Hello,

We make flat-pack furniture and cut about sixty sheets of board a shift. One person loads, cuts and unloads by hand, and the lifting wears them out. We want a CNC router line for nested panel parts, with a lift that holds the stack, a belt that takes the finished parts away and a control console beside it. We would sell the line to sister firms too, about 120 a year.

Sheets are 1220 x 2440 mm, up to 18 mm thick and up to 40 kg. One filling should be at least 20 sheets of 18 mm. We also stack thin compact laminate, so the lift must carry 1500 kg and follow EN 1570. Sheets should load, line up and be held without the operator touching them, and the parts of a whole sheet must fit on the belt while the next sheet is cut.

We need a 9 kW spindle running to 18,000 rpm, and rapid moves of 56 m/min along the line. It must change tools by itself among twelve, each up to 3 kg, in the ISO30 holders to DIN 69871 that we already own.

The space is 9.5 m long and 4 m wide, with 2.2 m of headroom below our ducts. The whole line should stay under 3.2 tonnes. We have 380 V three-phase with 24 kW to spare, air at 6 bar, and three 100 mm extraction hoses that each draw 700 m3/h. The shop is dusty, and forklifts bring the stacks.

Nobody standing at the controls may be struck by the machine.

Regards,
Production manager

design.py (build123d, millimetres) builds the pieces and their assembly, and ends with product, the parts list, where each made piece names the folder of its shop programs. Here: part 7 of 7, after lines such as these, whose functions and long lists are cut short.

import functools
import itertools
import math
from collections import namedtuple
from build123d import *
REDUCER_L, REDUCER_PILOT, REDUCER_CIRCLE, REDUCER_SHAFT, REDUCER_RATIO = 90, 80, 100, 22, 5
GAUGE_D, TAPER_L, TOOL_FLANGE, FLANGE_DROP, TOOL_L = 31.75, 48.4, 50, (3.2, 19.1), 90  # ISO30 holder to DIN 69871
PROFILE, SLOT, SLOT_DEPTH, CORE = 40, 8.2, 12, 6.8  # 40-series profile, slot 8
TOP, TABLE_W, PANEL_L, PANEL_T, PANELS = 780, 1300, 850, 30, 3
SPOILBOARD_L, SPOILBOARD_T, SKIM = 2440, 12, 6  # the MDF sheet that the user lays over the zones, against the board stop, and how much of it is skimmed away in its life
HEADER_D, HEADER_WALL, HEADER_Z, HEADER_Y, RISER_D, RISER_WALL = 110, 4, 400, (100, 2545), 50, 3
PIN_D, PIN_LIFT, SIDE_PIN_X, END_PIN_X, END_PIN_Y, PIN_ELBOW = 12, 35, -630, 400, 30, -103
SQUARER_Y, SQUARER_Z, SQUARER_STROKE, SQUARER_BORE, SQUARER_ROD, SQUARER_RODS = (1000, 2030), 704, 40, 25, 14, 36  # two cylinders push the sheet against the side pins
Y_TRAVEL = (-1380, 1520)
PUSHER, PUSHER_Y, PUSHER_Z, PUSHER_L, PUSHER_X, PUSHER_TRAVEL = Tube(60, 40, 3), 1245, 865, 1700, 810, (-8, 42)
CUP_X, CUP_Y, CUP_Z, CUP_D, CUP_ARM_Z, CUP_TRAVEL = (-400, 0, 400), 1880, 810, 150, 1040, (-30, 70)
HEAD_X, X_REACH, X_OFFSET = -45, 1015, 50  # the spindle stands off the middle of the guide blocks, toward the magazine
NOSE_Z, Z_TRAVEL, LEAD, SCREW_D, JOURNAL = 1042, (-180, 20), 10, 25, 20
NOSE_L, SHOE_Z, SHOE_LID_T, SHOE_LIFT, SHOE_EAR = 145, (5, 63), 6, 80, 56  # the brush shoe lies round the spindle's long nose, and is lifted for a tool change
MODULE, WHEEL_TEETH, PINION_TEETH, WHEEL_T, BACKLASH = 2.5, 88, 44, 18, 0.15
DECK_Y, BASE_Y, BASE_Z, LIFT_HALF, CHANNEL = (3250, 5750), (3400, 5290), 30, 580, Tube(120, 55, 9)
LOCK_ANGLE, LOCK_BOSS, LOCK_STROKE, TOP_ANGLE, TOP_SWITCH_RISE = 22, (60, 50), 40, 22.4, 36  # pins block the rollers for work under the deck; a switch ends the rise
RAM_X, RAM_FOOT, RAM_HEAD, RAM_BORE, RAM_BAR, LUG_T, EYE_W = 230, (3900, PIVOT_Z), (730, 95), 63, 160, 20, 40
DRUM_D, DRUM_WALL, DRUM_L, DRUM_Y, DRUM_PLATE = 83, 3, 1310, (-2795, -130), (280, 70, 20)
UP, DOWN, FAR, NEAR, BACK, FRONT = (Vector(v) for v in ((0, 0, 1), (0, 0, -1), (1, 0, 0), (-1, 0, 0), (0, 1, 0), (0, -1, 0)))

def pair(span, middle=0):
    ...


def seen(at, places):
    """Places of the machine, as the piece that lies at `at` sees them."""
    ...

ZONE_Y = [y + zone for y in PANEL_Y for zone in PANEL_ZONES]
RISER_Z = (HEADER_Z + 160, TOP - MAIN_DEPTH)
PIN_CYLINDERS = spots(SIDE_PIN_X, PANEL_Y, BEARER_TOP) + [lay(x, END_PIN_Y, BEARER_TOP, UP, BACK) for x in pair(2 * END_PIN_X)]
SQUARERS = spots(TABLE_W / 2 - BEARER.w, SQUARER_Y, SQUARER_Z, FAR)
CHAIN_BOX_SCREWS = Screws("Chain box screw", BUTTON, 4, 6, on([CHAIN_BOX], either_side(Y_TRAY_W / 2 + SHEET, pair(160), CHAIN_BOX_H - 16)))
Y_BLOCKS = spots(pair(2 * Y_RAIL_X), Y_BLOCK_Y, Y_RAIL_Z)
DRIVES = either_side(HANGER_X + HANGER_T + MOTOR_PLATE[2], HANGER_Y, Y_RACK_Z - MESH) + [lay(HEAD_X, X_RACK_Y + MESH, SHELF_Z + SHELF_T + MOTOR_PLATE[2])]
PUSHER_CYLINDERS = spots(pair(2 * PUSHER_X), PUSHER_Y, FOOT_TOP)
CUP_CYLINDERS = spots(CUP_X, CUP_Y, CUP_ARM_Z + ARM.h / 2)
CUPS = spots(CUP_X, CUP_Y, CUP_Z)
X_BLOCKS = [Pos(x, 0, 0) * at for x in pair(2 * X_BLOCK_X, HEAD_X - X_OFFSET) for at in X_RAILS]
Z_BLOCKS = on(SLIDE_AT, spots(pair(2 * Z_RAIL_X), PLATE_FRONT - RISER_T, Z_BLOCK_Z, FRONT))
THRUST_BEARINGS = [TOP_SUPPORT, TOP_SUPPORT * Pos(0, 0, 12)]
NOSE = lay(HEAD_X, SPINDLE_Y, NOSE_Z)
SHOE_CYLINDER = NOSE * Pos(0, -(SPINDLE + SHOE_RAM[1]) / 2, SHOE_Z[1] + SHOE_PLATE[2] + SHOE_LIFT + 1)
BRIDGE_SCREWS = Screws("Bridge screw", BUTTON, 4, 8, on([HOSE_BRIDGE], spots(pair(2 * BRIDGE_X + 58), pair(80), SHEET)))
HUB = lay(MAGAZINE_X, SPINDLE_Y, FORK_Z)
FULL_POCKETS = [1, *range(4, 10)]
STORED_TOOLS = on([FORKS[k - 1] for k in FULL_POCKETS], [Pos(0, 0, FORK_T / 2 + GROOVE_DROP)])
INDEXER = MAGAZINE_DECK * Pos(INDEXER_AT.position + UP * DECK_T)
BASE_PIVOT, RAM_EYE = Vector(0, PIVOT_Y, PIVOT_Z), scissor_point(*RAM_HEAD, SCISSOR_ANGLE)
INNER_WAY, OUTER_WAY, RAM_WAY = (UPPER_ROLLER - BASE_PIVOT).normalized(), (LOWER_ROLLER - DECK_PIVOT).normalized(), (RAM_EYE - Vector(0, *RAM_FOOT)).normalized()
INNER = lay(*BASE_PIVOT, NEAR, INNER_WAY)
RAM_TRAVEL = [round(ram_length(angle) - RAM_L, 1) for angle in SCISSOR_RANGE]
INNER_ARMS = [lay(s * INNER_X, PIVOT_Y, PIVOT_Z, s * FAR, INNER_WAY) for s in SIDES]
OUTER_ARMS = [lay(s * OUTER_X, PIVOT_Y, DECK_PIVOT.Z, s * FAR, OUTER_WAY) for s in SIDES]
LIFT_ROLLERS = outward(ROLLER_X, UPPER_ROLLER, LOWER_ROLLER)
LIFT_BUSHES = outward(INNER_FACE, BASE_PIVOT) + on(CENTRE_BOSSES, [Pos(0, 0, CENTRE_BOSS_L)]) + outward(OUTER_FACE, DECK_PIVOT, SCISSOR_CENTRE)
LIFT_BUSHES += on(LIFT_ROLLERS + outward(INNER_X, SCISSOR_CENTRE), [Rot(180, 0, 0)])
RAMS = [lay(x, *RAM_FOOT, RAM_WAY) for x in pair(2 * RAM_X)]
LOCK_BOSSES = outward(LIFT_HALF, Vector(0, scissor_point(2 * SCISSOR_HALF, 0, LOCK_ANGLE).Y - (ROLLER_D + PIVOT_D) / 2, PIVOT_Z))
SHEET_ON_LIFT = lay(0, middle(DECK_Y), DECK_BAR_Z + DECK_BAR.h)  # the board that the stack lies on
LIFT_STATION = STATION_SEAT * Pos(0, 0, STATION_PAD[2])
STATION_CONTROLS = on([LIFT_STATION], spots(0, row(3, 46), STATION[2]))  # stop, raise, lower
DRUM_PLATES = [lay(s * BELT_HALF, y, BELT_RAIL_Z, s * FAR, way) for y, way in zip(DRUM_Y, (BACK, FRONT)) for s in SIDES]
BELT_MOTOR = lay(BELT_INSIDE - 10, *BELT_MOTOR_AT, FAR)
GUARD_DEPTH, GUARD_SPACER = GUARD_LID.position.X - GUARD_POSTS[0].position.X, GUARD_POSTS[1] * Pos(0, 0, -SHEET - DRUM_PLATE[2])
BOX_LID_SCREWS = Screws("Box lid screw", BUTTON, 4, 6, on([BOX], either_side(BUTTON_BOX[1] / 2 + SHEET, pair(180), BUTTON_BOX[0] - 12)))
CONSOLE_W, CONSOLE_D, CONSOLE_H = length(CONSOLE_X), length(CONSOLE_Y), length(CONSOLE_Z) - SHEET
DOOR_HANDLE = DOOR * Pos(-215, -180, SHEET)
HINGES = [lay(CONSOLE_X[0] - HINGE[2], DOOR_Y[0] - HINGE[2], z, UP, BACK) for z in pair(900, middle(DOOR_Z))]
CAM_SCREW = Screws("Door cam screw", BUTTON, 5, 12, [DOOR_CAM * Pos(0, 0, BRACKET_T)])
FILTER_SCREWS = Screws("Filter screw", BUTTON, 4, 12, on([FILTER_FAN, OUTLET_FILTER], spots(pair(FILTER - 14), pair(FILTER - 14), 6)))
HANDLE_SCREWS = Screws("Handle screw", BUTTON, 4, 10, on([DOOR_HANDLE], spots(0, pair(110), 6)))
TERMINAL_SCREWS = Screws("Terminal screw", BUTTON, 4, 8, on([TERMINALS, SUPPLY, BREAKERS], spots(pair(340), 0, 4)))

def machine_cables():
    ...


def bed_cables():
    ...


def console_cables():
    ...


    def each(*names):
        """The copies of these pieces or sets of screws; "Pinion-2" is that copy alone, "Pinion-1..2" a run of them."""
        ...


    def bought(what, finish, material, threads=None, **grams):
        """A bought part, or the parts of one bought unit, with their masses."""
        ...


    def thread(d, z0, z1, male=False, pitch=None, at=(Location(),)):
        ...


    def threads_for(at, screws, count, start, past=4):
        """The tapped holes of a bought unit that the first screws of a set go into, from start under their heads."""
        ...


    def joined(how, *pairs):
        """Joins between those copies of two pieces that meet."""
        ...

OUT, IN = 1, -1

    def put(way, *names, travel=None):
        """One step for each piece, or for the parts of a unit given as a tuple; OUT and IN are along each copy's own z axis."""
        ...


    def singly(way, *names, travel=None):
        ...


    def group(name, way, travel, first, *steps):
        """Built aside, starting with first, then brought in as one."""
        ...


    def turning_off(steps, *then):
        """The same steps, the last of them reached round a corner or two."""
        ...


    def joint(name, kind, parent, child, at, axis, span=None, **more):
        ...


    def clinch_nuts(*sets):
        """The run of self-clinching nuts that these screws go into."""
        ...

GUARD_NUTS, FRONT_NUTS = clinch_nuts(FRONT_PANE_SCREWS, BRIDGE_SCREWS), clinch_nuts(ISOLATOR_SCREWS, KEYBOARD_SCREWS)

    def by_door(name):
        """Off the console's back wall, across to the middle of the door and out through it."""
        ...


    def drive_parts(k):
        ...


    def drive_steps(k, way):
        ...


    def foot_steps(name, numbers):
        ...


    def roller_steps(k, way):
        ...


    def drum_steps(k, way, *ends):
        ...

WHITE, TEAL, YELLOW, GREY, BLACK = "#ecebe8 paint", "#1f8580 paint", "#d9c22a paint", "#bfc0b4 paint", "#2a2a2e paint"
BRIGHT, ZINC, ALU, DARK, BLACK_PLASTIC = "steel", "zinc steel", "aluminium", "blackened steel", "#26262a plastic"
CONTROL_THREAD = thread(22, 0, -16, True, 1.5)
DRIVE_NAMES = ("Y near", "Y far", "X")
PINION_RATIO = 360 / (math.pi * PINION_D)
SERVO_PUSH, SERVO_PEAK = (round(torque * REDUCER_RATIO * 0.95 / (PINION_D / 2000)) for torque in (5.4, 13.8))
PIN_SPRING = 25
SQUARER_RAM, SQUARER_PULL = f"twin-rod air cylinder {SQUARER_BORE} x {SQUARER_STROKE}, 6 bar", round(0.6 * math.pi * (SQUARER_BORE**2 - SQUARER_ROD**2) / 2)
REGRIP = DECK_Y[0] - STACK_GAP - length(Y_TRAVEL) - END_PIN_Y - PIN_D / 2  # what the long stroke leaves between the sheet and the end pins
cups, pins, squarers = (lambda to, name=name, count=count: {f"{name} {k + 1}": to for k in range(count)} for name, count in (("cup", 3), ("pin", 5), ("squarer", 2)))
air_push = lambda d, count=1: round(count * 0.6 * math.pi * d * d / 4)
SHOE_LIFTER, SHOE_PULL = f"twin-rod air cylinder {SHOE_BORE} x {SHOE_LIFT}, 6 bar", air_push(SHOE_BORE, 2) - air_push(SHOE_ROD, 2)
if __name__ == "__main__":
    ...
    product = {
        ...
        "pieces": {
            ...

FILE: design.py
            **bought("ring terminal M6 for 6 mm2", BRIGHT, "copper", Earth_lug=3),
            **bought("circuit breakers on DIN rail: 63 A main fuse, and one breaker for each supply rail", "white plastic", "PA6", Breaker_rail=2100),
            **bought("switching power supply 380 V to 24 V 10 A, two safety relays, and four contactors, two with overload relays, on DIN rail", "grey plastic", "PA6", Supply_rail=3400),
            **bought("three-phase transformer 380 V to 220 V, 5 kVA, with thermal protector and covered terminals", "#55585e paint", "steel", Transformer=42000),
            **bought("AC servo drive 1 kW, 3 x 220 V, 7.6 A, 17 A peak, with brake output and safe torque off", BLACK_PLASTIC, "PC-ABS V0", Servo_drive=1600),
            **bought("frequency inverter 11 kW 380 V 25 A, 0 to 600 Hz, with braking resistor", BLACK_PLASTIC, "PC-ABS V0", Spindle_inverter=4800),
            **bought("frequency inverter 0.75 kW 380 V 2.5 A", BLACK_PLASTIC, "PC-ABS V0", Belt_inverter=1100),
            **bought("CNC controller, five axes on a field bus, 32 inputs and 32 outputs, 24 V", "#8d8f92 paint", "aluminium", Controller=1800),
            **bought("filter fan 220 V 40 W, 230 m3/h, IP54", "#d5d6d2 plastic", "ABS", Filter_fan=1700),
            **bought("outlet filter 250, IP54", "#d5d6d2 plastic", "ABS", Outlet_filter=450),
            **bought("four-wire safety switching mat 900 x 1690, 24 V, with ramp edge", "black rubber", "rubber", Safety_mat=17000),
            **bought("control station for three 22 mm buttons, IP65", "#d9c22a plastic", "PC", thread(22, 0, -16, pitch=1.5, at=seen(LIFT_STATION, STATION_CONTROLS)), Lift_station=230),
            **bought("nylon spacer 3.2 x 6 x 8", "white plastic", "PA6", Board_spacer=0.2),
            **bought("slot nut 8, M6", ZINC, "steel", thread(6, 1, SLOT_DEPTH - 2), Slot_nut=16),
            **{name: entry for key, long in (("Guard_post", GUARD_DEPTH), ("Guard_spacer", DRUM_PLATE[2]))
               for name, entry in bought(f"hex spacer M5 x {long:.0f}, male and female", ZINC, "steel", thread(5, 0, -8, True) + thread(5, long, long - 12), **{key: round(0.65 * long)}).items()},
            **bought("24 inch panel display, 24 V", "#303032 plastic", "ABS", Display=4200),
            **bought("keyboard, USB", "#4a4c56 plastic", "ABS", Keyboard=800),
            **bought("hand-wheel pendant", BLACK_PLASTIC, "ABS", Pendant=450),
            **bought("pot magnet 48 x 6, neodymium", ZINC, "steel", Pot_magnet=80),
            **bought("main isolator 63 A", BLACK_PLASTIC, "PA6", Isolator=300),
            **bought("quarter-turn cabinet lock with lever handle, IP65", BLACK_PLASTIC, "zinc", threads_for(DOOR_HANDLE, CAM_SCREW, 1, 0.2, 2), Door_latch=90, Door_handle=110),
            **bought("cam 33 for a quarter-turn lock, square 8", ZINC, "steel", Door_cam=20),
            **bought("weld-on cabinet hinge 12 x 80 with 90 degree stop", WHITE, "steel", Hinge_leaf=95, Hinge_wing=48),
            **bought("self-adhesive EPDM foam strip 15 x 5.5", "black rubber", "foam", Door_seal=40),
            **bought("terminal blocks on DIN rail, 63 A", "grey plastic", "PA6", Terminal_rail=900),
            **bought("emergency stop button 22 mm, two NC contacts", "#c0281e plastic", "PA6", CONTROL_THREAD, Stop_button=60),
            **bought("push button 22 mm, 24 V", "#c9b830 plastic", "PA6", CONTROL_THREAD, Push_button=35),
            **bought("selector switch 22 mm, 24 V", BLACK_PLASTIC, "PA6", CONTROL_THREAD, Selector=40),
            **bought("panel sounder 22 mm, 24 V", BLACK_PLASTIC, "PA6", CONTROL_THREAD, Buzzer=70),
            **bought("panel nut M22x1.5", BLACK_PLASTIC, "PA6", thread(22, 0, 6, pitch=1.5), Control_nut=3),
            "Chipboard sheet": {"bought": "melamine-faced board 1300 x 2500 x 18", "finish": "#ececee paint", "material": "MDF", "grams": 41000, "prop": True},
        },
        "bodies": {
            "frame": [],

            "gantry": each("Y block", "Near foot", "Far foot", "Y block screw", "Drive hanger", "Gantry column", "Column head", "Beam pad", "Dowel", "Beam screw", "Gantry beam", "Diaphragm", "Beam end",
                           "X rail seat", "X rail", "X rail screw", "X rack seat", "X rack", "X rack screw", "X chain tray", "X tray screw", "X chain foot", "X chain screw", "Chain nut-3..6", "Chain hanger",
                           "Chain hanger screw", "Y chain head", "Y chain head screw", "Oiler", "Valve bank", "Fitting screw", *drive_parts(1), *drive_parts(2), "Motor cover", "Motor box", "Motor cover lid",
                           "Motor cover screw", "Pusher cylinder", "Pusher screw", "Cup plate", "Cup arm", "Cup sleeve", "Cup arm screw", "Cup cylinder", "Outlet plate", "Dust pipe-1", "Hose cuff-2", "Hose clip-8", "Cover bush", "Foot bush", "Back bush", "Beam plug", "Earth lug-2", "Earth screw-2", "Earth lug-7", "Earth screw-7",
                           "Cylinder nut-1..3", "Buffer-5", "Long buffer", "Limit switch-5..6", "Home switch-2", "Switch nut-5..6", "Switch nut-8", "Arm root", "Arm screw", "Cross arm", "Fore arm", "Arm cap", "Arm gusset", "Magazine deck",
                           "Magazine roof", "Magazine skirt", "Roof screw", "Magazine axle", "Axle screw", "Axle washer", "Axle end screw", "Bearing spacer", "Hub inner ring", "Indexer", "Indexer screw"),
            "carriage": each("X block", "X plate", "X block screw", "Striker", "Striker screw", "Shelf", "Shelf screw", "Cheek", "Cheek screw", "Z riser", "Z rail", "Z rail screw", "Top support", "Tail support",
                             "Support screw", "Thrust outer ring", "Tail outer ring", "Bearing cap", "Bearing cap screw", "Motor block", "Motor block screw", "Z servo", "Z servo screw", "X chain head",
                             "X chain head screw", "Chain post", "Chain post screw", "Z chain end-1", "Z chain screw", "Chain nut-7..8", "Guard front", "Guard side", "Guard wing", GUARD_NUTS, "Guard screw", "Front pane", "Front pane screw",
                             "Side pane", "Side pane screw", "Curtain", "Curtain clamp", "Curtain screw", "Hose deck", "Dust spigot", "Manifold", "Manifold floor", "Dust hose", "Arched hose", "Dust pipe-2", "Hose bridge", "Bridge screw", "Balance well", "Small dowel-1..6",
                             "Hose clip-1..6", "Outlet bend", "Outlet screw", "Balance cylinder", "Cylinder nut-4..5", "Board spacer", "Junction board", "Board screw", "Board cover", "Board cover screw",
                             "Home switch-1", "Switch nut-7", "Lower buffer", "Upper buffer", "Earth lug-3", "Earth screw-3", *drive_parts(3)),
            "slide": each("Z block", "Z plate", "Z block screw", "Nut housing", "Nut housing screw", "Ball nut", "Ball nut screw", "Spindle mount", "Spindle mount screw", "Small dowel-7..8", "Spindle bar", "Spindle", "Spindle fan", "Spindle screw", "Yoke", "Yoke screw",
                          "Balance rod", "Yoke nut", "Head valves", "Head valve screw", "Chain lug", "Chain lug screw", "Z chain end-2", "Z chain head screw", "Chain nut-9..10", "Shoe cylinder", "Shoe cylinder screw"),
            "shoe": each("Shoe rod", "Shoe screw", "Shoe lid", "Shoe band", "Shoe floor", "Shoe tube", "Shoe collar", "Shoe brush", "Brush clip"),
            "spindle shaft": each("Spindle shaft", "Tool holder-1", "Router bit"),
            "ball screw": each("Ball screw", "Thrust inner ring", "Tail inner ring", "Locknut", "Coupling", "Coupling screw", "Z servo rotor"),
            **{f"{name} pinion": each(f"Pinion-{k}", f"Pinion screw-{k}", f"Reducer output-{k}") for k, name in enumerate(DRIVE_NAMES, 1)},
            **{f"{name} rotor": each(f"Axis servo rotor-{k}", f"Reducer input-{k}", f"Hub clamp screw-{k}") for k, name in enumerate(DRIVE_NAMES, 1)},
            "magazine": each("Magazine hub", "Hub outer ring", "Tool disc", "Disc screw", "Index wheel", "Wheel screw", "Tool fork", "Fork screw", "Small dowel-9..32", f"Tool holder-2..{len(STORED_TOOLS) + 1}"),
            "index pinion": each("Indexer shaft", "Index pinion", "Index pinion screw"),
            "pusher": each("Pusher rod", "Pusher bar", "Pusher cap", "Pusher sleeve", "Pusher nut", "Pusher blade", "Pusher lip", "Lip clamp", "Lip screw", "Pusher hood", "Hood front", "Hood back", "Hood boot", "Hose cuff-1", "Hose clip-7"),
            **{f"cup {k}": each(f"Cup rod-{k}", f"Stroke nut-{k}", f"Suction cup-{k}") for k in (1, 2, 3)},
            **{f"pin {k}": each(f"Locating pin-{k}") for k in range(1, 6)},
            **{f"squarer {k}": each(f"Squarer rod-{k}", f"Squarer finger-{k}", f"Finger screw-{2 * k - 1}..{2 * k}") for k in (1, 2)},
            **{f"lock pin {k}": each(f"Lock pin-{k}") for k in (1, 2)},
            "door": each("Console door", "Door rib", "Door seal", "Hinge wing", "Door handle", "Handle screw", clinch_nuts(HANDLE_SCREWS), "Earth stud", "Earth lug-8", "Earth nut"),
            "latch": each("Door latch", "Door cam", "Door cam screw"),
            "inner arms": each("Scissor arm-1..2", "Centre boss", "Torque tube", "Arm tie", "Head lug", "Long stub", "Lift roller-1..2", "Lift bush-1..4", "Lift bush-9..10", "Lift bush-13..14", "Ram pin-3..4", "Keeper screw-7..8", "Pin washer-9..12", "Pin end screw-9..12"),
            "outer arms": each("Scissor arm-3..4", "Short stub", "Lift roller-3..4", "Lift bush-5..8", "Lift bush-11..12", "Centre pin", "Pin washer-5..6", "Pin end screw-5..6", "Pin washer-13..14", "Pin end screw-13..14"),
            "deck": each("Near deck channel", "Far deck channel", "Deck boss", "Deck bar", "Deck angle", "Toe guard", "Toe guard screw", "Chipboard sheet", "Deck pin", "Keeper screw-3..4", "Pin washer-3..4", "Pin end screw-3..4"),
            "ram barrels": each("Ram barrel"),
            "ram rods": each("Ram rod"),
            "head drum": each("Drum-1", "Drum end-1", "Drive end", "Drum key", "Drum inner ring-1..2", "Pulley-2", "Pulley screw-2"),
            "tail drum": each("Drum-2", "Drum end-2..3", "Drum inner ring-3..4"),
            "gearmotor shaft": each("Gearmotor shaft", "Pulley-1", "Pulley screw-1"),
        },
        "joins": [
            # MIG fillet welds; the sheet boxes are TIG welded and dressed
            *joined("weld", ("Side beam", "Beam cap", "Bed leg", "Cross beam", "Near bearer", "Far bearer", "Y rail seat", "Y rack seat", "Y stop"), ("Bed leg", "Leg sole", "Side tie", "Cross tie", "Panel tab"), ("Service pad", "Side tie", "Cross tie"),
                    *[(bearer, "Front bearer", "Cross bearer", "Table pad") for bearer in ("Near bearer", "Far bearer")], ("Front bearer", "Front pad"), ("Cross bearer", "Cross pad"), ("Cross beam", "Stack stop"), ("Beam cap", "Outfeed bracket"), ("Far bearer", "Setter bracket"), ("Cross tie", "Pump pad"), ("Tray stub", "Side tie"),
                    *[(foot, "Drive hanger", "Gantry column") for foot in ("Near foot", "Far foot")], ("Gantry column", "Column head"), ("Gantry beam", "Beam pad", "Diaphragm", "Beam end", "X rail seat", "X rack seat"),
                    ("Motor cover lid", "Motor cover", "Motor box"), ("Pusher bar", "Pusher cap", "Pusher sleeve", "Pusher blade", "Hood front", "Hood back"), ("Pusher hood", "Hood front", "Hood back"), ("Hood back", "Hood boot"), ("Cup arm", "Cup plate", "Cup sleeve"),
                    ("Guard side", "Guard front", "Guard wing"), ("Hose deck", "Guard front", "Guard side", "Guard wing"), ("Hose bridge", "Dust spigot"), ("Shoe lid", "Shoe band", "Shoe tube"), ("Shoe floor", "Shoe band", "Shoe collar"), ("Outlet plate", "Dust pipe-1", "Cup arm-3"),
                    ("Manifold", "Manifold floor", "Dust spigot-5", "Dust pipe-2", "Balance well", "Cheek"), ("Manifold floor", "Dust spigot-3..4", "Balance well"),
                    ("Cross arm", "Arm root", "Fore arm", "Arm cap", "Arm gusset"), ("Arm root", "Arm gusset"), ("Fore arm", "Magazine deck"), ("Magazine roof", "Magazine skirt"),
                    ("Lift sill", "Base channel", "Foot lug", "Pack plate"), ("Base channel", "Lock boss"), ("Scissor arm-1..2", "Centre boss", "Torque tube", "Arm tie", "Long stub"),
                    ("Torque tube", "Head lug"), ("Scissor arm-3..4", "Short stub"), ("Deck bar", "Near deck channel", "Far deck channel", "Deck angle"), ("Deck boss", "Near deck channel", "Far deck channel"),
                    ("Sensor post", "Post sole", "Screw pad"), ("Sensor mast", "Sensor hood", "Station pad"), ("Drum", "Drum end", "Drive end"), ("Drive guard lid", "Drive guard band"),
                    *[(wall, "Console floor", "Console roof") for wall in ("Console front", "Console back")], ("Console front", "Console back", "Hinge leaf"), ("Console door", "Door rib", "Hinge wing")),
            # Solvent cement in the vacuum line, silicone where it enters the table, polyurethane under the Z buffers, the door seal's own adhesive, and foam tape under the keyboard and on the pendant's magnet
            *joined("glue", ("Vacuum header", "Header cap", "Zone valve"), ("Vacuum riser", "Front table panel", "Table panel"), ("Door seal", "Console door"), ("Lower buffer", "Tail support"), ("Upper buffer", "Top support"), ("Keyboard", "Keyboard tray"), ("Pendant", "Pot magnet")),
            *joined("press", ("Scissor arm-1..2", "Lift bush-1..2", "Lift bush-13..14"), ("Centre boss", "Lift bush-3..4"), ("Lift bush-5..8", "Scissor arm-3..4"), ("Lift bush-9..12", "Lift roller"), ("Dowel", "Beam pad"),
                    ("Magazine hub", "Hub outer ring"), ("Drum outer ring", "Drum plate"), ("Drum inner ring", "Drum end", "Drive end"), ("Ball screw", "Tail inner ring", "Thrust inner ring"), ("Tail outer ring", "Tail support"),
                    ("Zone gasket", "Front table panel", "Table panel"), ("Small dowel-1..4", "Top support", "Tail support"), ("Small dowel-5..32", "X plate", "Z plate", "Tool disc"), (clinch_nuts(CHAIN_BOX_SCREWS), "Y chain tray"), (GUARD_NUTS, "Guard front", "Guard side"), (clinch_nuts(BRIDGE_SCREWS), "Hose deck"), (clinch_nuts(BOX_LID_SCREWS), "Button box"),
                    (FRONT_NUTS, "Console front"), (clinch_nuts(TERMINAL_SCREWS, FILTER_SCREWS), "Console back"), ("Console door", clinch_nuts(HANDLE_SCREWS), "Earth stud")),
            # The hoses and the brush are pushed on, and squeezed on their spigots by the clips
            *joined("press", ("Dust hose", "Dust spigot-1..4"), ("Arched hose", "Dust spigot-5", "Outlet bend"), ("Shoe brush", "Shoe collar"), ("Hose cuff", "Hood boot", "Dust pipe-1"), ("Pump sleeve", "Vacuum header", "Vacuum pump")),
            # The spindle's sprung drawbar pulls the holder into its taper, and the ER32 collet grips the bit
            *joined("press", ("Tool holder-1", "Spindle shaft", "Router bit")),
            *joined("snap", ("Side beam", "Beam bush"), ("Air bush", "Near bearer"), ("Post bush", "Sensor post"), ("Conduit bush", "Chain box"), ("Cover bush", "Motor box"),
                    ("Foot bush", "Near foot", "Far foot"), ("Gantry beam", "Back bush", "Beam plug")),
            *joined("clamp", ("Vacuum header", "Pipe clip"), ("Hose clip-1..4", "Dust hose"), ("Hose clip-5..6", "Arched hose"), ("Hose clip-7..8", "Hose cuff"), ("Brush clip", "Shoe brush"), ("Sleeve clip", "Pump sleeve"), ("Reducer input", "Axis servo rotor"), ("Coupling", "Ball screw", "Z servo rotor")),
            *[[f"Tool holder-{k}", f"Tool fork-{fork}", "snap"] for k, fork in enumerate(FULL_POCKETS, 2)],
            *joined("rests", ("Chipboard sheet", "Deck bar")),
            ["Pot magnet-1", "Console front-1", "magnet"],
        ],
        "joints": [
            joint("Y", "slide", "frame", "gantry", Y_BLOCKS[0], BACK, Y_TRAVEL),
            joint("X", "slide", "gantry", "carriage", X_BLOCKS[0], FAR, pair(2 * X_REACH, X_OFFSET - HEAD_X), after={"Z": Z_TRAVEL[1], "shoe": SHOE_LIFT}),
            joint("Z", "slide", "carriage", "slide", Z_BLOCKS[0], UP, Z_TRAVEL),
            joint("spindle", "hinge", "slide", "spindle shaft", NOSE * Pos(0, 0, 60), UP),
            joint("shoe", "slide", "slide", "shoe", SHOE_CYLINDER * Pos(0, 0, 20), UP, (0, SHOE_LIFT)),
            joint("Z screw", "hinge", "carriage", "ball screw", THRUST_BEARINGS[1], UP),
            *[joint(f"{name} {part}", "hinge", parent, f"{name} {part}", at * Pos(0, 0, z), axis) for name, at, parent, axis in zip(DRIVE_NAMES, DRIVES, ("gantry", "gantry", "carriage"), (FAR, FAR, UP)) for part, z in (("pinion", 5), ("rotor", 100))],
            joint("magazine", "hinge", "gantry", "magazine", HUB * Pos(0, 0, 8), UP),
            joint("indexer", "hinge", "gantry", "index pinion", INDEXER, UP),
            joint("pusher", "slide", "gantry", "pusher", PUSHER_CYLINDERS[0] * Pos(0, 0, 120), UP, PUSHER_TRAVEL),
            *[joint(f"cup {k}", "slide", "gantry", f"cup {k}", at, UP, CUP_TRAVEL) for k, at in enumerate(CUP_CYLINDERS, 1)],
            *[joint(f"pin {k}", "slide", "frame", f"pin {k}", at, UP, (0, PIN_LIFT)) for k, at in enumerate(PIN_CYLINDERS, 1)],
            *[joint(f"squarer {k}", "slide", "frame", f"squarer {k}", at * Pos(0, 0, -18), NEAR, (0, SQUARER_STROKE)) for k, at in enumerate(SQUARERS, 1)],
            *[joint(f"lock pin {k}", "slide", "frame", f"lock pin {k}", at * Pos(0, 0, 25), Plane(at).z_dir, (-LOCK_STROKE, LOCK_BOSS[1] + CHANNEL.wall), after={"lift": RAM_TRAVEL[1]}, comes_out=True) for k, at in enumerate(LOCK_BOSSES, 1)],
            joint("door", "hinge", "frame", "door", HINGES[0], UP, (0, 90), after={"latch": 90}, holds_by=["Door cam-1", "Console front-1"]),
            joint("latch", "hinge", "door", "latch", DOOR_HANDLE * Pos(0, 0, 3), NEAR, holds_by=["Door latch-1", "Door handle-1"]),
            joint("ram foot", "hinge", "frame", "ram barrels", RAMS[0], FAR),
            joint("lift", "slide", "ram barrels", "ram rods", RAMS[0] * Pos(0, 0, 390), RAM_WAY, RAM_TRAVEL),
            joint("base pivot", "hinge", "frame", "inner arms", INNER_ARMS[0], FAR),
            joint("scissor", "hinge", "inner arms", "outer arms", LIFT_BUSHES[2], FAR),
            joint("deck pivot", "hinge", "outer arms", "deck", OUTER_ARMS[0], FAR),
            joint("belt", "hinge", "frame", "head drum", DRUM_PLATES[0], FAR),
            joint("tail drum", "hinge", "frame", "tail drum", DRUM_PLATES[2], FAR),
            joint("belt motor", "hinge", "frame", "gearmotor shaft", BELT_MOTOR, FAR),
        ],
        "loops": [
            {"between": ["ram rods", "inner arms"], "at": tuple(RAM_EYE + NEAR * RAM_X), "axis": tuple(FAR)},
            {"between": ["frame", "outer arms"], "type": "slot", "at": tuple(LIFT_ROLLERS[2].position), "axis": tuple(FAR), "along": tuple(BACK)},
            {"between": ["deck", "inner arms"], "type": "slot", "at": tuple(LIFT_ROLLERS[0].position), "axis": tuple(FAR), "along": tuple(BACK)},
        ],
        "couples": [
            *[{"follows": f"{name} pinion", "drive": name[0], "ratio": sign * PINION_RATIO, "between": [f"Pinion-{k}", rack_copy], "unit": True} for k, name, sign, rack_copy in zip((1, 2, 3), DRIVE_NAMES, (1, 1, -1), each("Y rack", "X rack"))],
            *[{"follows": f"{name} rotor", "drive": f"{name} pinion", "ratio": REDUCER_RATIO, "between": [f"Reducer input-{k}", f"Reducer output-{k}"], "unit": True} for k, name in enumerate(DRIVE_NAMES, 1)],
            {"follows": "Z screw", "drive": "Z", "ratio": -360 / LEAD, "between": ["Ball screw-1", "Ball nut-1"], "unit": True},
            {"follows": "indexer", "drive": "magazine", "ratio": -WHEEL_TEETH / PINION_TEETH, "between": ["Index pinion-1", "Index wheel-1"]},
            {"follows": "tail drum", "drive": "belt", "between": ["Drum-2", "Drum-1"], "belt": "Conveyor belt-1"},
            {"follows": "belt motor", "drive": "belt", "between": ["Pulley-1", "Pulley-2"], "belt": "Drive belt-1"},
        ],
        "drives": [
            # Y has a servo at each foot, and the pusher and the lift have two cylinders each: one of the pair is named, with the rating of both
            {"joint": "Y", "by": ["Axis servo-1", "Axis servo rotor-1"], "rated": 2 * SERVO_PUSH, "peak": 2 * SERVO_PEAK, "speed": 940},
            {"joint": "X", "by": ["Axis servo-3", "Axis servo rotor-3"], "rated": SERVO_PUSH, "peak": SERVO_PEAK, "speed": 940},
            {"joint": "Z", "by": ["Z servo-1", "Z servo rotor-1"], "rated": 3000, "peak": 7800, "speed": 250, "brake": True},
            {"joint": "spindle", "by": ["Spindle-1", "Spindle shaft-1"], "rated": 7.2, "peak": 8.6, "speed": 108000},
            {"joint": "shoe", "by": ["Shoe cylinder-1", "Shoe rod-1"], "rated": SHOE_PULL, "peak": SHOE_PULL, "speed": 200},
            {"joint": "magazine", "by": ["Indexer-1", "Indexer shaft-1"], "rated": 55, "peak": 160, "speed": 180, "brake": True},
            {"joint": "pusher", "by": ["Pusher cylinder-1", "Pusher rod-1"], "rated": air_push(40, 2), "peak": air_push(40, 2), "speed": 200},
            *[{"joint": f"cup {k}", "by": [f"Cup cylinder-{k}", f"Cup rod-{k}"], "rated": air_push(32) - air_push(12), "peak": air_push(32) - air_push(12), "speed": 200} for k in (1, 2, 3)],
            *[{"joint": f"pin {k}", "by": [f"Pin cylinder-{k}", f"Locating pin-{k}"], "rated": air_push(20) - PIN_SPRING, "peak": air_push(20) - PIN_SPRING, "speed": 200} for k in range(1, 6)],
            *[{"joint": f"squarer {k}", "by": [f"Squarer cylinder-{k}", f"Squarer rod-{k}"], "rated": SQUARER_PULL, "peak": SQUARER_PULL, "speed": 100} for k in (1, 2)],
            {"joint": "lift", "by": ["Ram barrel-1", "Ram rod-1"], "rated": round(RAM_BAR / 10 * math.pi * RAM_BORE**2 / 2), "peak": round(RAM_BAR / 10 * math.pi * RAM_BORE**2 / 2), "speed": 10, "brake": True},
            {"joint": "belt", "by": ["Belt gearmotor-1", "Gearmotor shaft-1"], "rated": 130, "peak": 260, "speed": 300},
        ],
        "tools": [{"on": "Router bit-1", "at": tuple((NOSE * Pos(0, 0, -TOOL_L)).position), "payload_kg": 3}, {"on": "Deck bar-3", "at": tuple(SHEET_ON_LIFT.position), "payload_kg": 1500},
                  *[{"on": f"Suction cup-{k}", "at": tuple(at.position), "payload_kg": 14} for k, at in enumerate(CUPS, 1)]],
        "carries": [{"on": each("Deck bar"), "newtons": 14700}, {"on": each("Front table panel", "Table panel"), "newtons": 4000}],
        # Lift, post and mat are anchored. The bed with the outfeed, and the console (up to 21 degrees of tilt), only stand on their feet
        "stands": False,
        "mounted": each("Bed foot", "Lift sill", "Post sole", "Belt foot", "Safety mat"),
        # Supply: 3 x 380 V + PE, 63 A, through the isolator, the breakers and the contactors to the drives, each with its own overload trip; their outputs and the controller's inputs and outputs go to the terminal rail.
        #   PE, 16 mm2: supply -> console floor -> terminals -> bed; 6 mm2: bed -> gantry -> carriage, and to the door; lift and outfeed from their motors' terminal boxes. Each lug takes one wire.
        #   Three conduits run to the bed's three connectors, with a screened cable for each circuit: the four servos and the spindle; the indexer, two 25-core signal cables and PE; the vacuum pump and the power pack.
        #   380 V, 20 A: 11 kW inverter -> spindle (19 A), cable "spindle", 4 x 4 mm2, screened
        #   380 V, 16 A and 6 A: contactors with overload relays -> vacuum pump (15 A, 4 x 4 mm2) and power pack (5 A, 4 x 1.5 mm2 and 2 cores for its lowering valve)
        #   380 V, 2.5 A: 0.75 kW inverter -> belt gearmotor (2 A), 4 x 1.5 mm2
        #   380 V, 8 A: transformer, 5 kVA -> 3 x 220 V, 13 A, for the five servo drives (3.6 kW of motors) and the filter fan (0.2 A)
        #   220 V, 4 x 7 A (17 A peak) at the motors: four 1 kW servo drives -> cables "Y near", "Y far", "X", "Z": 4 x 1.5 mm2, encoder pairs, and two brake cores for Z
        #   220 V, 1.6 A (5 A peak): the fifth servo drive, limited to that -> cable "indexer": 4 x 0.5 mm2, encoder and brake
        #   24 V, 10 A: switching supply -> Z and indexer brakes (0.5 A and 0.3 A, each on its drive's brake relay), controller, display, pendant, buzzer, six zone valves, the air unit's valves and switch,
        #     four Y limit switches, tool setter, stack eye, the lift's top switch and its two buttons, and outfeed eye (one input each);
        #     cable "gantry signals" -> valve terminal: its valves, both X limit switches, the pusher's reed switches, the magazine's home switch, the oiler;
        #     cable "head signals" -> junction board: Z home switch, the spindle's clamp, release and heat sensors, its fan, and the three head valves
        #   The three stop buttons (console, outfeed, lift) lie in series in the first safety relay's two channels, and the mat is on the second. Either one brakes the axes and then drops the drives' two contactors
        #     (spindle, servos, indexer, belt), the motor brakes, the power pack's contactor, its lowering valve, and the air unit's dump valve. Check valves hold the lift and the pusher; the vacuum stays on.
        #   The lift lowers only while the button on its post is held. The stack eye and the top switch each break its rise, and it rises only while the cups are off the deck and the spindle isn't cutting.
        #   Air, 6 bar: air unit -> locating pins and squarers, and line "air" -> valve terminal -> cups, pusher, head valves (drawbar, nose seal, shoe) and balance cylinders. Oil, 160 bar: power pack -> both rams.
        #   Dust, 700 m3/h in each 100 mm hose (25 m/s): brush shoe -> two sliding tubes -> two hoses -> manifold -> top outlet, and arched hose -> bend on the shelf; pusher hood -> hose -> stub on the far cup arm.
        "cables": machine_cables() + bed_cables() + console_cables(),
        "order": [
            # Bed: welded, stress-relieved, machined and painted, then fitted out
            {"put": each("Bed leg")}, *put(DOWN, "Leg sole"), *put(UP, "Side tie", "Cross tie", "Pump pad", "Side beam", "Cross beam", "Near bearer", "Far bearer", "Front bearer", "Cross bearer", "Table pad", "Front pad", "Cross pad"),
            *singly(UP, "Y rail seat"), *put(FRONT, "Setter bracket"), *singly(OUT, "Y rack seat"), *put(OUT, "Beam cap", "Panel tab", "Tray stub", "Service pad"), *put(FRONT, "Outfeed bracket"), *put(BACK, "Stack stop"), *put(NEAR, "Y stop-1..2"), *put(FAR, "Y stop-3..4"), *foot_steps("Bed foot", range(1, 7)),
            *put(OUT, "Air bush", "Beam bush"), *put(IN, ("Squarer cylinder", "Squarer rod"), travel=140), *put(OUT, "Squarer screw"), *put(DOWN, "Pipe clip", "Pipe clip screw"), *put(FRONT, "Vacuum header", travel=3100), *put(FRONT, "Header cap"), *put(UP, "Zone valve", "Vacuum riser", travel=400), *put(BACK, "Pump sleeve", "Sleeve clip", travel=70), *put(UP, "Pump mount"),
            {"put": each("Vacuum pump"), "path": [(0, 25, 0), (0, 0, 800)]}, *put(UP, "Pump screw", ("Pin cylinder", "Locating pin"), "Tool setter", "Pin screw"), *singly(UP, "Front table panel", "Table panel", travel=50),
            *put(OUT, "Table screw", "Zone gasket", "Skirting", "Skirting screw", "Y rail", "Y rail screw", "Y rack", "Y rack screw", "Side panel", "End panel", "Panel screw", "Base connector", "Air unit", "Service screw", "Earth lug-1", "Earth screw-1"),
            *put(UP, "Board stop", "Transfer plate"), *put(OUT, "Transfer screw"), *group("infeed", UP, 120, "Infeed cover", put(OUT, "Ball unit", "Ball unit nut")), *put(OUT, "Infeed screw", "Buffer-1..4"), *put(IN, "Limit switch-1..4"), *put(OUT, "Switch nut-1..4", travel=40),
            *group("Y tray", NEAR, 200, "Y chain tray", put(OUT, clinch_nuts(CHAIN_BOX_SCREWS)), put(UP, "Y chain foot"), put(OUT, "Y chain screw", "Chain nut-1..2"), put(UP, "Chain box"), put(OUT, "Chain box screw", "Conduit bush")), *put(NEAR, "Y tray tail"), *put(OUT, "Tray screw"),
            # Gantry
            *put(BACK, "Y block", travel=2100),
            *[step for k, foot in enumerate(("Near foot", "Far foot"), 1) for step in group(f"gantry leg {k}", UP, 350, foot, put(DOWN, f"Drive hanger-{k}"), put(UP, f"Gantry column-{k}", f"Column head-{k}"), put(OUT, f"Foot bush-{k}"))],
            *put(OUT, "Y block screw", travel=130), *drive_steps(1, NEAR), *drive_steps(2, FAR), *put(UP, "Table trim"), *put(OUT, "Trim screw"), *put(UP, "Squarer finger"), *put(OUT, "Finger screw"),
            *[step for k, way in ((1, NEAR), (2, FAR)) for step in group(f"motor cover {k}", way, 280, f"Motor cover-{k}", put(UP, f"Motor cover lid-{k}"), put(DOWN, f"Motor box-{k}"), turning_off(put(OUT, f"Cover bush-{k}"), DOWN * 60))],
            *[step for k, way in enumerate((NEAR, NEAR, FAR, FAR)) for step in turning_off(put(OUT, f"Motor cover screw-{2 * k + 1}..{2 * k + 2}"), way * 300)],
            *group("chain hanger", NEAR, 150, "Chain hanger", put(UP, "Y chain head"), put(OUT, "Y chain head screw", "Chain nut-5..6")), *put(OUT, "Chain hanger screw"),
            *put(UP, ("Pusher cylinder", "Pusher rod"), "Pusher screw"),
            *group("pusher bar", UP, 100, "Pusher bar", put(OUT, "Pusher cap"), put(BACK, "Pusher blade"), put(UP, "Pusher sleeve", "Hood back", "Pusher hood", "Hood front"), put(OUT, "Hood boot", "Hose cuff-1", "Hose clip-7", "Pusher lip", "Lip clamp", "Lip screw")), *put(UP, "Pusher nut"),
            *group("beam", UP, 100, "Gantry beam", put(NEAR, "Diaphragm-1", "Beam end-1", travel=170), put(FAR, "Diaphragm-2", "Beam end-2", travel=170), put(DOWN, "Beam pad", "Dowel"),
                   put(OUT, "X rail seat", "X rack seat", "X rail", "X rail screw", "X rack", "X rack screw", "Buffer-5", "Back bush", "Beam plug", "Earth lug-2", "Earth screw-2", "Earth lug-7", "Earth screw-7"),
                   put(IN, "Limit switch-5..6"), put(OUT, "Switch nut-5..6", travel=25), put(OUT, "Long buffer")), *put(OUT, "Beam screw"),
            *group("X tray", BACK, 100, "X chain tray", put(UP, "X chain foot"), put(OUT, "X chain screw", "Chain nut-3..4")), *put(OUT, "X tray screw", "Oiler", "Valve bank", "Fitting screw"),
            *[step for k in (1, 2, 3) for step in group(f"cup arm {k}", BACK, 100, f"Cup plate-{k}", put(BACK, f"Cup arm-{k}"), put(UP, *["Outlet plate", "Dust pipe-1"] * (k == 3), f"Cup sleeve-{k}", (f"Cup cylinder-{k}", f"Cup rod-{k}"), f"Stroke nut-{k}", travel=240),
                                                      put(DOWN, f"Cylinder nut-{k}", f"Suction cup-{k}", travel=200))], *put(OUT, "Cup arm screw", "Hose cuff-2", "Hose clip-8"),
            # Carriage and Z slide
            *put(NEAR, "X block", travel=1300),
            *group("X plate", FRONT, 520, "X plate", put(BACK, "Striker", "Shelf", "Home switch-1"), put(OUT, "Striker screw", "Shelf screw"), put(OUT, "Switch nut-7", travel=40)), *put(OUT, "X block screw"), *drive_steps(3, UP),
            *put(UP, "X chain head", "Outlet bend", "Board spacer", "Junction board"), *put(OUT, "X chain head screw", "Earth lug-3", "Earth screw-3", "Outlet screw", "Board screw", "Board cover", "Board cover screw", "Z riser", "Z rail", "Z rail screw"),
            *put(UP, "Z block", travel=350), *put(OUT, "Small dowel-5..6"),
            *group("Z screw", FRONT, 100, ("Ball screw", "Ball nut"), put(DOWN, "Nut housing", travel=300), put(UP, "Ball nut screw"), put(UP, "Upper buffer", "Top support", ("Thrust outer ring", "Thrust inner ring"), "Bearing cap", "Locknut", travel=100),
                   put(UP, "Bearing cap screw"), put(DOWN, "Lower buffer", travel=40), put(DOWN, ("Tail outer ring", "Tail inner ring"), "Tail support"), put(BACK, "Small dowel-1..4")), *put(OUT, "Support screw"),
            *put(FRONT, "Z plate"), *put(OUT, "Z block screw", "Nut housing screw", "Small dowel-7..8"),
            *group("spindle", FRONT, 100, "Spindle mount", put(FRONT, "Spindle bar", ("Spindle", "Spindle fan", "Spindle shaft")), put(OUT, "Spindle screw")), *put(OUT, "Spindle mount screw"),
            *put(UP, "Yoke", travel=150), *put(UP, "Yoke screw"), *put(FRONT, ("Shoe cylinder", "Shoe rod"), "Shoe cylinder screw"),
            *turning_off(group("shoe", DOWN, 70, "Shoe lid", put(UP, "Shoe tube"), put(DOWN, "Shoe band", "Shoe floor", "Shoe collar", "Shoe brush", "Brush clip", travel=90)), FRONT * 250), *put(UP, "Shoe screw"),
            *turning_off(group("tool", DOWN, 160, "Tool holder-1", put(DOWN, "Router bit")), FRONT * 400), *put(OUT, "Head valves", "Head valve screw"),
            *put(UP, "Motor block", "Motor block screw", "Coupling", travel=80), *put(UP, ("Z servo", "Z servo rotor"), "Z servo screw"), *put(OUT, "Coupling screw", travel=80),
            *turning_off(group("guard", FRONT, 20, "Guard front", put(NEAR, "Guard side-1"), put(FAR, "Guard side-2"), put(UP, "Hose deck"), put(BACK, "Guard wing"),
                               put(OUT, GUARD_NUTS, "Side pane", "Side pane screw"), put(DOWN, "Curtain"), put(OUT, "Curtain clamp", "Curtain screw")), UP * 1100),
            *put(OUT, "Guard screw"),
            *group("chain lug", FRONT, 60, "Chain lug", put(BACK, "Z chain end-2"), put(OUT, "Z chain head screw", "Chain nut-9..10")), *put(OUT, "Chain lug screw"),
            *put(UP, "Front pane"), *put(OUT, "Front pane screw"),
            *group("hose bridge", UP, 400, "Hose bridge", put(UP, "Dust spigot-1..2")), *put(UP, "Bridge screw"),
            *[step for k in (1, 2) for step in group(f"dust hose {k}", UP, 60, f"Dust hose-{k}", put(DOWN, f"Hose clip-{k}"), put(UP, f"Hose clip-{k + 2}"))],
            *group("manifold", UP, 500, "Manifold", put(DOWN, "Manifold floor"), put(OUT, "Dust spigot-3..5", "Dust pipe-2", "Balance well"), put(NEAR, "Cheek-1"), put(FAR, "Cheek-2"), put(UP, ("Balance cylinder", "Balance rod")), put(DOWN, "Cylinder nut-4..5", travel=260)),
            *put(OUT, "Cheek screw"), *[step for k, way in ((1, NEAR), (2, FAR)) for step in turning_off(put(OUT, f"Yoke nut-{k}"), way * 100, UP * 150)], *group("arched hose", UP, 60, "Arched hose", put(DOWN, "Hose clip-5..6")),
            *group("chain post", NEAR, 100, "Chain post", put(FRONT, "Z chain end-1"), put(OUT, "Z chain screw", "Chain nut-7..8")), *put(OUT, "Chain post screw"),
            # Magazine
            *group("magazine arm", FAR, 100, "Arm root", put(FAR, "Cross arm", "Arm cap"), put(UP, "Arm gusset"), put(FRONT, "Fore arm", "Magazine deck")), *put(OUT, "Arm screw"),
            *group("magazine cover", DOWN, 100, "Magazine roof", put(DOWN, "Magazine skirt")), *put(OUT, "Roof screw", "Home switch-2", ("Indexer", "Indexer shaft"), "Indexer screw"), *put(OUT, "Switch nut-8", travel=30),
            *put(DOWN, "Index pinion"), *put(OUT, "Index pinion screw"),
            *group("carousel", DOWN, 140, "Magazine hub", put(UP, ("Hub outer ring-2", "Hub inner ring-2")), put(DOWN, "Bearing spacer", ("Hub outer ring-1", "Hub inner ring-1"), "Tool disc", travel=50),
                   put(DOWN, "Disc screw"), put(UP, "Small dowel-9..32", "Tool fork", "Fork screw", "Index wheel", "Wheel screw", "Magazine axle"), put(DOWN, "Axle washer", "Axle end screw"),
                   *[put(Plane(at).x_dir, f"Tool holder-{k}") for k, at in enumerate(STORED_TOOLS, 2)]), *put(OUT, "Axle screw"),
            # Lift
            *put(UP, "Lift sill", "Base channel", "Foot lug", "Pack plate", "Power pack", "Power pack screw", "Earth lug-4", "Earth screw-4"), *put(OUT, "Lock boss", "Lock pin", "Limit switch-7"), *put(OUT, "Switch nut-9", travel=45),
            *group("inner arms", UP, 150, "Torque tube", put(Plane(INNER).y_dir, "Head lug"), put(OUT, "Scissor arm-1..2"), put(UP, "Arm tie"), put(OUT, "Long stub", "Centre boss", "Lift bush-1..4", "Lift bush-13..14"), roller_steps(1, NEAR), roller_steps(2, FAR)),
            *put(UP, ("Ram barrel", "Ram rod")), *[step for k in (1, 2) for step in turning_off(put(OUT, f"Base pin-{k}"), BACK * 150)], *put(OUT, "Ram pin", "Pin washer-1..2", "Pin end screw-1..2", "Pin washer-7..10", "Pin end screw-7..10", "Keeper screw-1..2", "Keeper screw-5..8"),
            *[step for k, way in ((1, NEAR), (2, FAR)) for step in turning_off(group(f"outer arm {k}", FRONT, 210, f"Scissor arm-{k + 2}", put(OUT, f"Short stub-{k}", f"Lift bush-{k + 4}", f"Lift bush-{k + 6}"), roller_steps(k + 2, way)), UP * 150, way * 250)],
            *put(OUT, "Centre pin", "Pin washer-5..6", "Pin end screw-5..6"),
            *group("deck", BACK, 360, "Deck bar", put(DOWN, "Near deck channel", "Far deck channel", "Deck angle"), put(IN, "Deck boss")),
            *put(OUT, "Deck pin", "Keeper screw-3..4", "Pin washer-3..4", "Pin end screw-3..4", "Toe guard", "Toe guard screw", "Chipboard sheet"),
            *put(UP, "Post sole", "Sensor post"), *put(OUT, "Screw pad"), *group("sensor mast", UP, 200, "Sensor mast", put(UP, "Sensor hood", "Stack eye", "Eye screw", travel=90), put(OUT, "Station pad")),
            *put(OUT, "Mast screw", "Post bush", "Lift station", "Station screw", "Stop button-3", "Push button-4..5"),
            # Outfeed belt: built beside the line, and pushed over the nose of the bed
            *group("outfeed", FRONT, 600, "Belt leg", put(DOWN, "Belt sole", "Sole screw"), foot_steps("Belt foot", range(1, 7)), put(UP, "Low rail"), put(FRONT, "Slot nut-25..26", travel=600),
                   *[group(f"motor tie {k}", UP, 50, f"Low tie-{k}", put(FAR, nuts, travel=270)) for k, nuts in ((1, "Slot nut-21..22"), (4, "Slot nut-23..24"))], put(UP, "Low tie-2..3"), put(OUT, "Low tie screw", "Motor tie screw", "Motor tray", "Motor tray screw", "Earth lug-5", "Earth screw-5"),
                   put(UP, ("Belt gearmotor", "Gearmotor shaft"), "Belt motor screw", "Near belt rail", "Far belt rail", "Belt joist"), put(FRONT, "Slot nut-1..8", travel=200), put(BACK, "Slot nut-9..20", travel=260), put(BACK, "Slot nut-27..28", travel=420),
                   put(OUT, "Belt leg screw", "Joist screw"), singly(UP, "Slider bed"), put(OUT, "Slider screw"),
                   drum_steps(1, FRONT, "Drum end-1", "Drive end"), drum_steps(2, BACK, "Drum end-2..3"), put(OUT, "Drum plate screw", "Tensioner", "Tensioner screw", "Jack screw"),
                   [{"put": each("Conveyor belt"), "in_place": "threaded"}], put(FRONT, "Drum key"), put(OUT, "Edge strip", "Edge strip screw", "Outfeed eye", "Outfeed eye screw", "Guard spacer", "Drive guard back", "Guard post", "Pulley", "Pulley screw"),
                   [{"put": each("Drive belt"), "in_place": "wound"}], group("drive guard", FAR, 60, "Drive guard lid", put(NEAR, "Drive guard band")), put(OUT, "Drive guard screw"),
                   put(FRONT, "Apron", "Apron screw"), group("button box", NEAR, 200, "Button box", put(OUT, clinch_nuts(BOX_LID_SCREWS), "Small gland-1", "Small gland nut-1")), put(OUT, "Box screw"),
                   group("button lid", NEAR, 60, "Button box lid", put(OUT, "Stop button-1", "Push button-1", "Selector"), put(OUT, "Control nut-1..4", travel=50)), put(OUT, "Box lid screw")),
            *put(OUT, "Outfeed bracket screw"),
            # Console
            *group("console floor", UP, 100, "Console floor", put(OUT, "Large gland", "Small gland-3..6", "Large gland nut", "Small gland nut-3..6", "Earth lug-6", "Earth screw-6", "Main earth lug", "Main earth screw", "Transformer", "Transformer screw")),
            *group("console front", UP, 1400, "Console front", put(OUT, FRONT_NUTS, "Small gland-2", "Lead gland", "Small gland nut-2", "Lead gland nut")), *group("console back", UP, 1400, "Console back", put(OUT, clinch_nuts(TERMINAL_SCREWS, FILTER_SCREWS), "Conduit gland", "Conduit gland nut")),
            *put(OUT, "Filter fan", "Outlet filter", "Filter screw"),
            *put(UP, "Console roof"), *foot_steps("Belt foot", range(7, 11)), *put(OUT, "Terminal rail", "Supply rail", "Breaker rail", "Terminal screw", travel=CONSOLE_W + 40),
            *[step for unit in each("Controller", "Belt inverter", "Spindle inverter", "Servo drive", "Drive unit screw") for step in by_door(unit)],
            *put(OUT, "Isolator", "Isolator screw", "Display", "Screen screw", "Stop button-2", "Push button-2..3", "Buzzer"), *put(OUT, "Control nut-5..8", travel=50),
            *put(FRONT, "Keyboard tray", "Keyboard tray screw"), *group("pendant", FRONT, 80, "Pendant", put(BACK, "Pot magnet")), *put(OUT, "Keyboard"),
            *turning_off(group("door", FRONT, 15, "Console door", put(IN, "Earth stud", "Door seal"), put(FAR, "Door rib"), put(NEAR, ("Hinge leaf", "Hinge wing")),
                               put(OUT, clinch_nuts(HANDLE_SCREWS), ("Door handle", "Door latch"), "Handle screw", "Door cam", "Door cam screw"), put(OUT, "Earth lug-8", "Earth nut", travel=20)), NEAR * 60),
            *put(UP, "Safety mat"),
        ],
        # One cycle. The cups lift a sheet's front, and a long stroke draws it off the lift while the finished one is pushed onto the belt; the cups take a second grip and draw it onto the end pins;
        # the squarers push it onto the side pins; vacuum takes over; the magazine indexes, and the spindle cuts.
        "show": [
            {"move": {"Y": Y_TRAVEL[1], "pusher": PUSHER_TRAVEL[1], "shoe": SHOE_LIFT, "lift": 1, **cups(CUP_TRAVEL[1])}, "seconds": 0.9},
            {"move": {"pusher": PUSHER_TRAVEL[0], **cups(0)}, "seconds": 0.2},
            {"move": cups(CUP_TRAVEL[1]), "seconds": 0.15},
            {"move": {"Y": Y_TRAVEL[0], "belt": 720, "magazine": 180, "lift": -60}, "seconds": 1.4},
            {"move": cups(0), "seconds": 0.15},
            {"move": {"pusher": PUSHER_TRAVEL[1], **cups(CUP_TRAVEL[1])}, "seconds": 0.2},
            {"move": {"Y": Y_TRAVEL[0] + REGRIP, "belt": 900, **pins(PIN_LIFT)}, "seconds": 0.3},
            {"move": cups(0), "seconds": 0.15},
            {"move": {"Y": Y_TRAVEL[0], "belt": 1080}, "seconds": 0.3},
            {"move": {**cups(CUP_TRAVEL[1]), **squarers(SQUARER_STROKE - 2)}, "seconds": 0.25},
            {"move": {"X": -520, "Y": -700, "magazine": 360, "lift": 0, **pins(0), **squarers(0)}, "seconds": 0.7},
            {"move": {"Z": TOP + SPOILBOARD_T - 1 + TOOL_L - NOSE_Z, "shoe": 0, "spindle": 720}, "seconds": 0.3},
            {"move": {"X": 600, "spindle": 2160, "belt": 1440}, "seconds": 0.7, "steady": True},
            {"move": {"Y": 600, "spindle": 3600}, "seconds": 0.7, "steady": True},
            {"move": {"X": 0, "Y": 0, "Z": 0, "spindle": 4320, "pusher": 0, **cups(0)}, "seconds": 0.6},
        ],
        "spec": {"grams": 2600000, "volts": 380, "watts": 24000,
                 "flows": [{"of": "air", "bar": 0.3, "in": (0, ZONE_Y[0], RISER_Z[1] - 5), "out": (0, HEADER_Y[1] - 5, HEADER_Z), "bore": 40}]},
    }
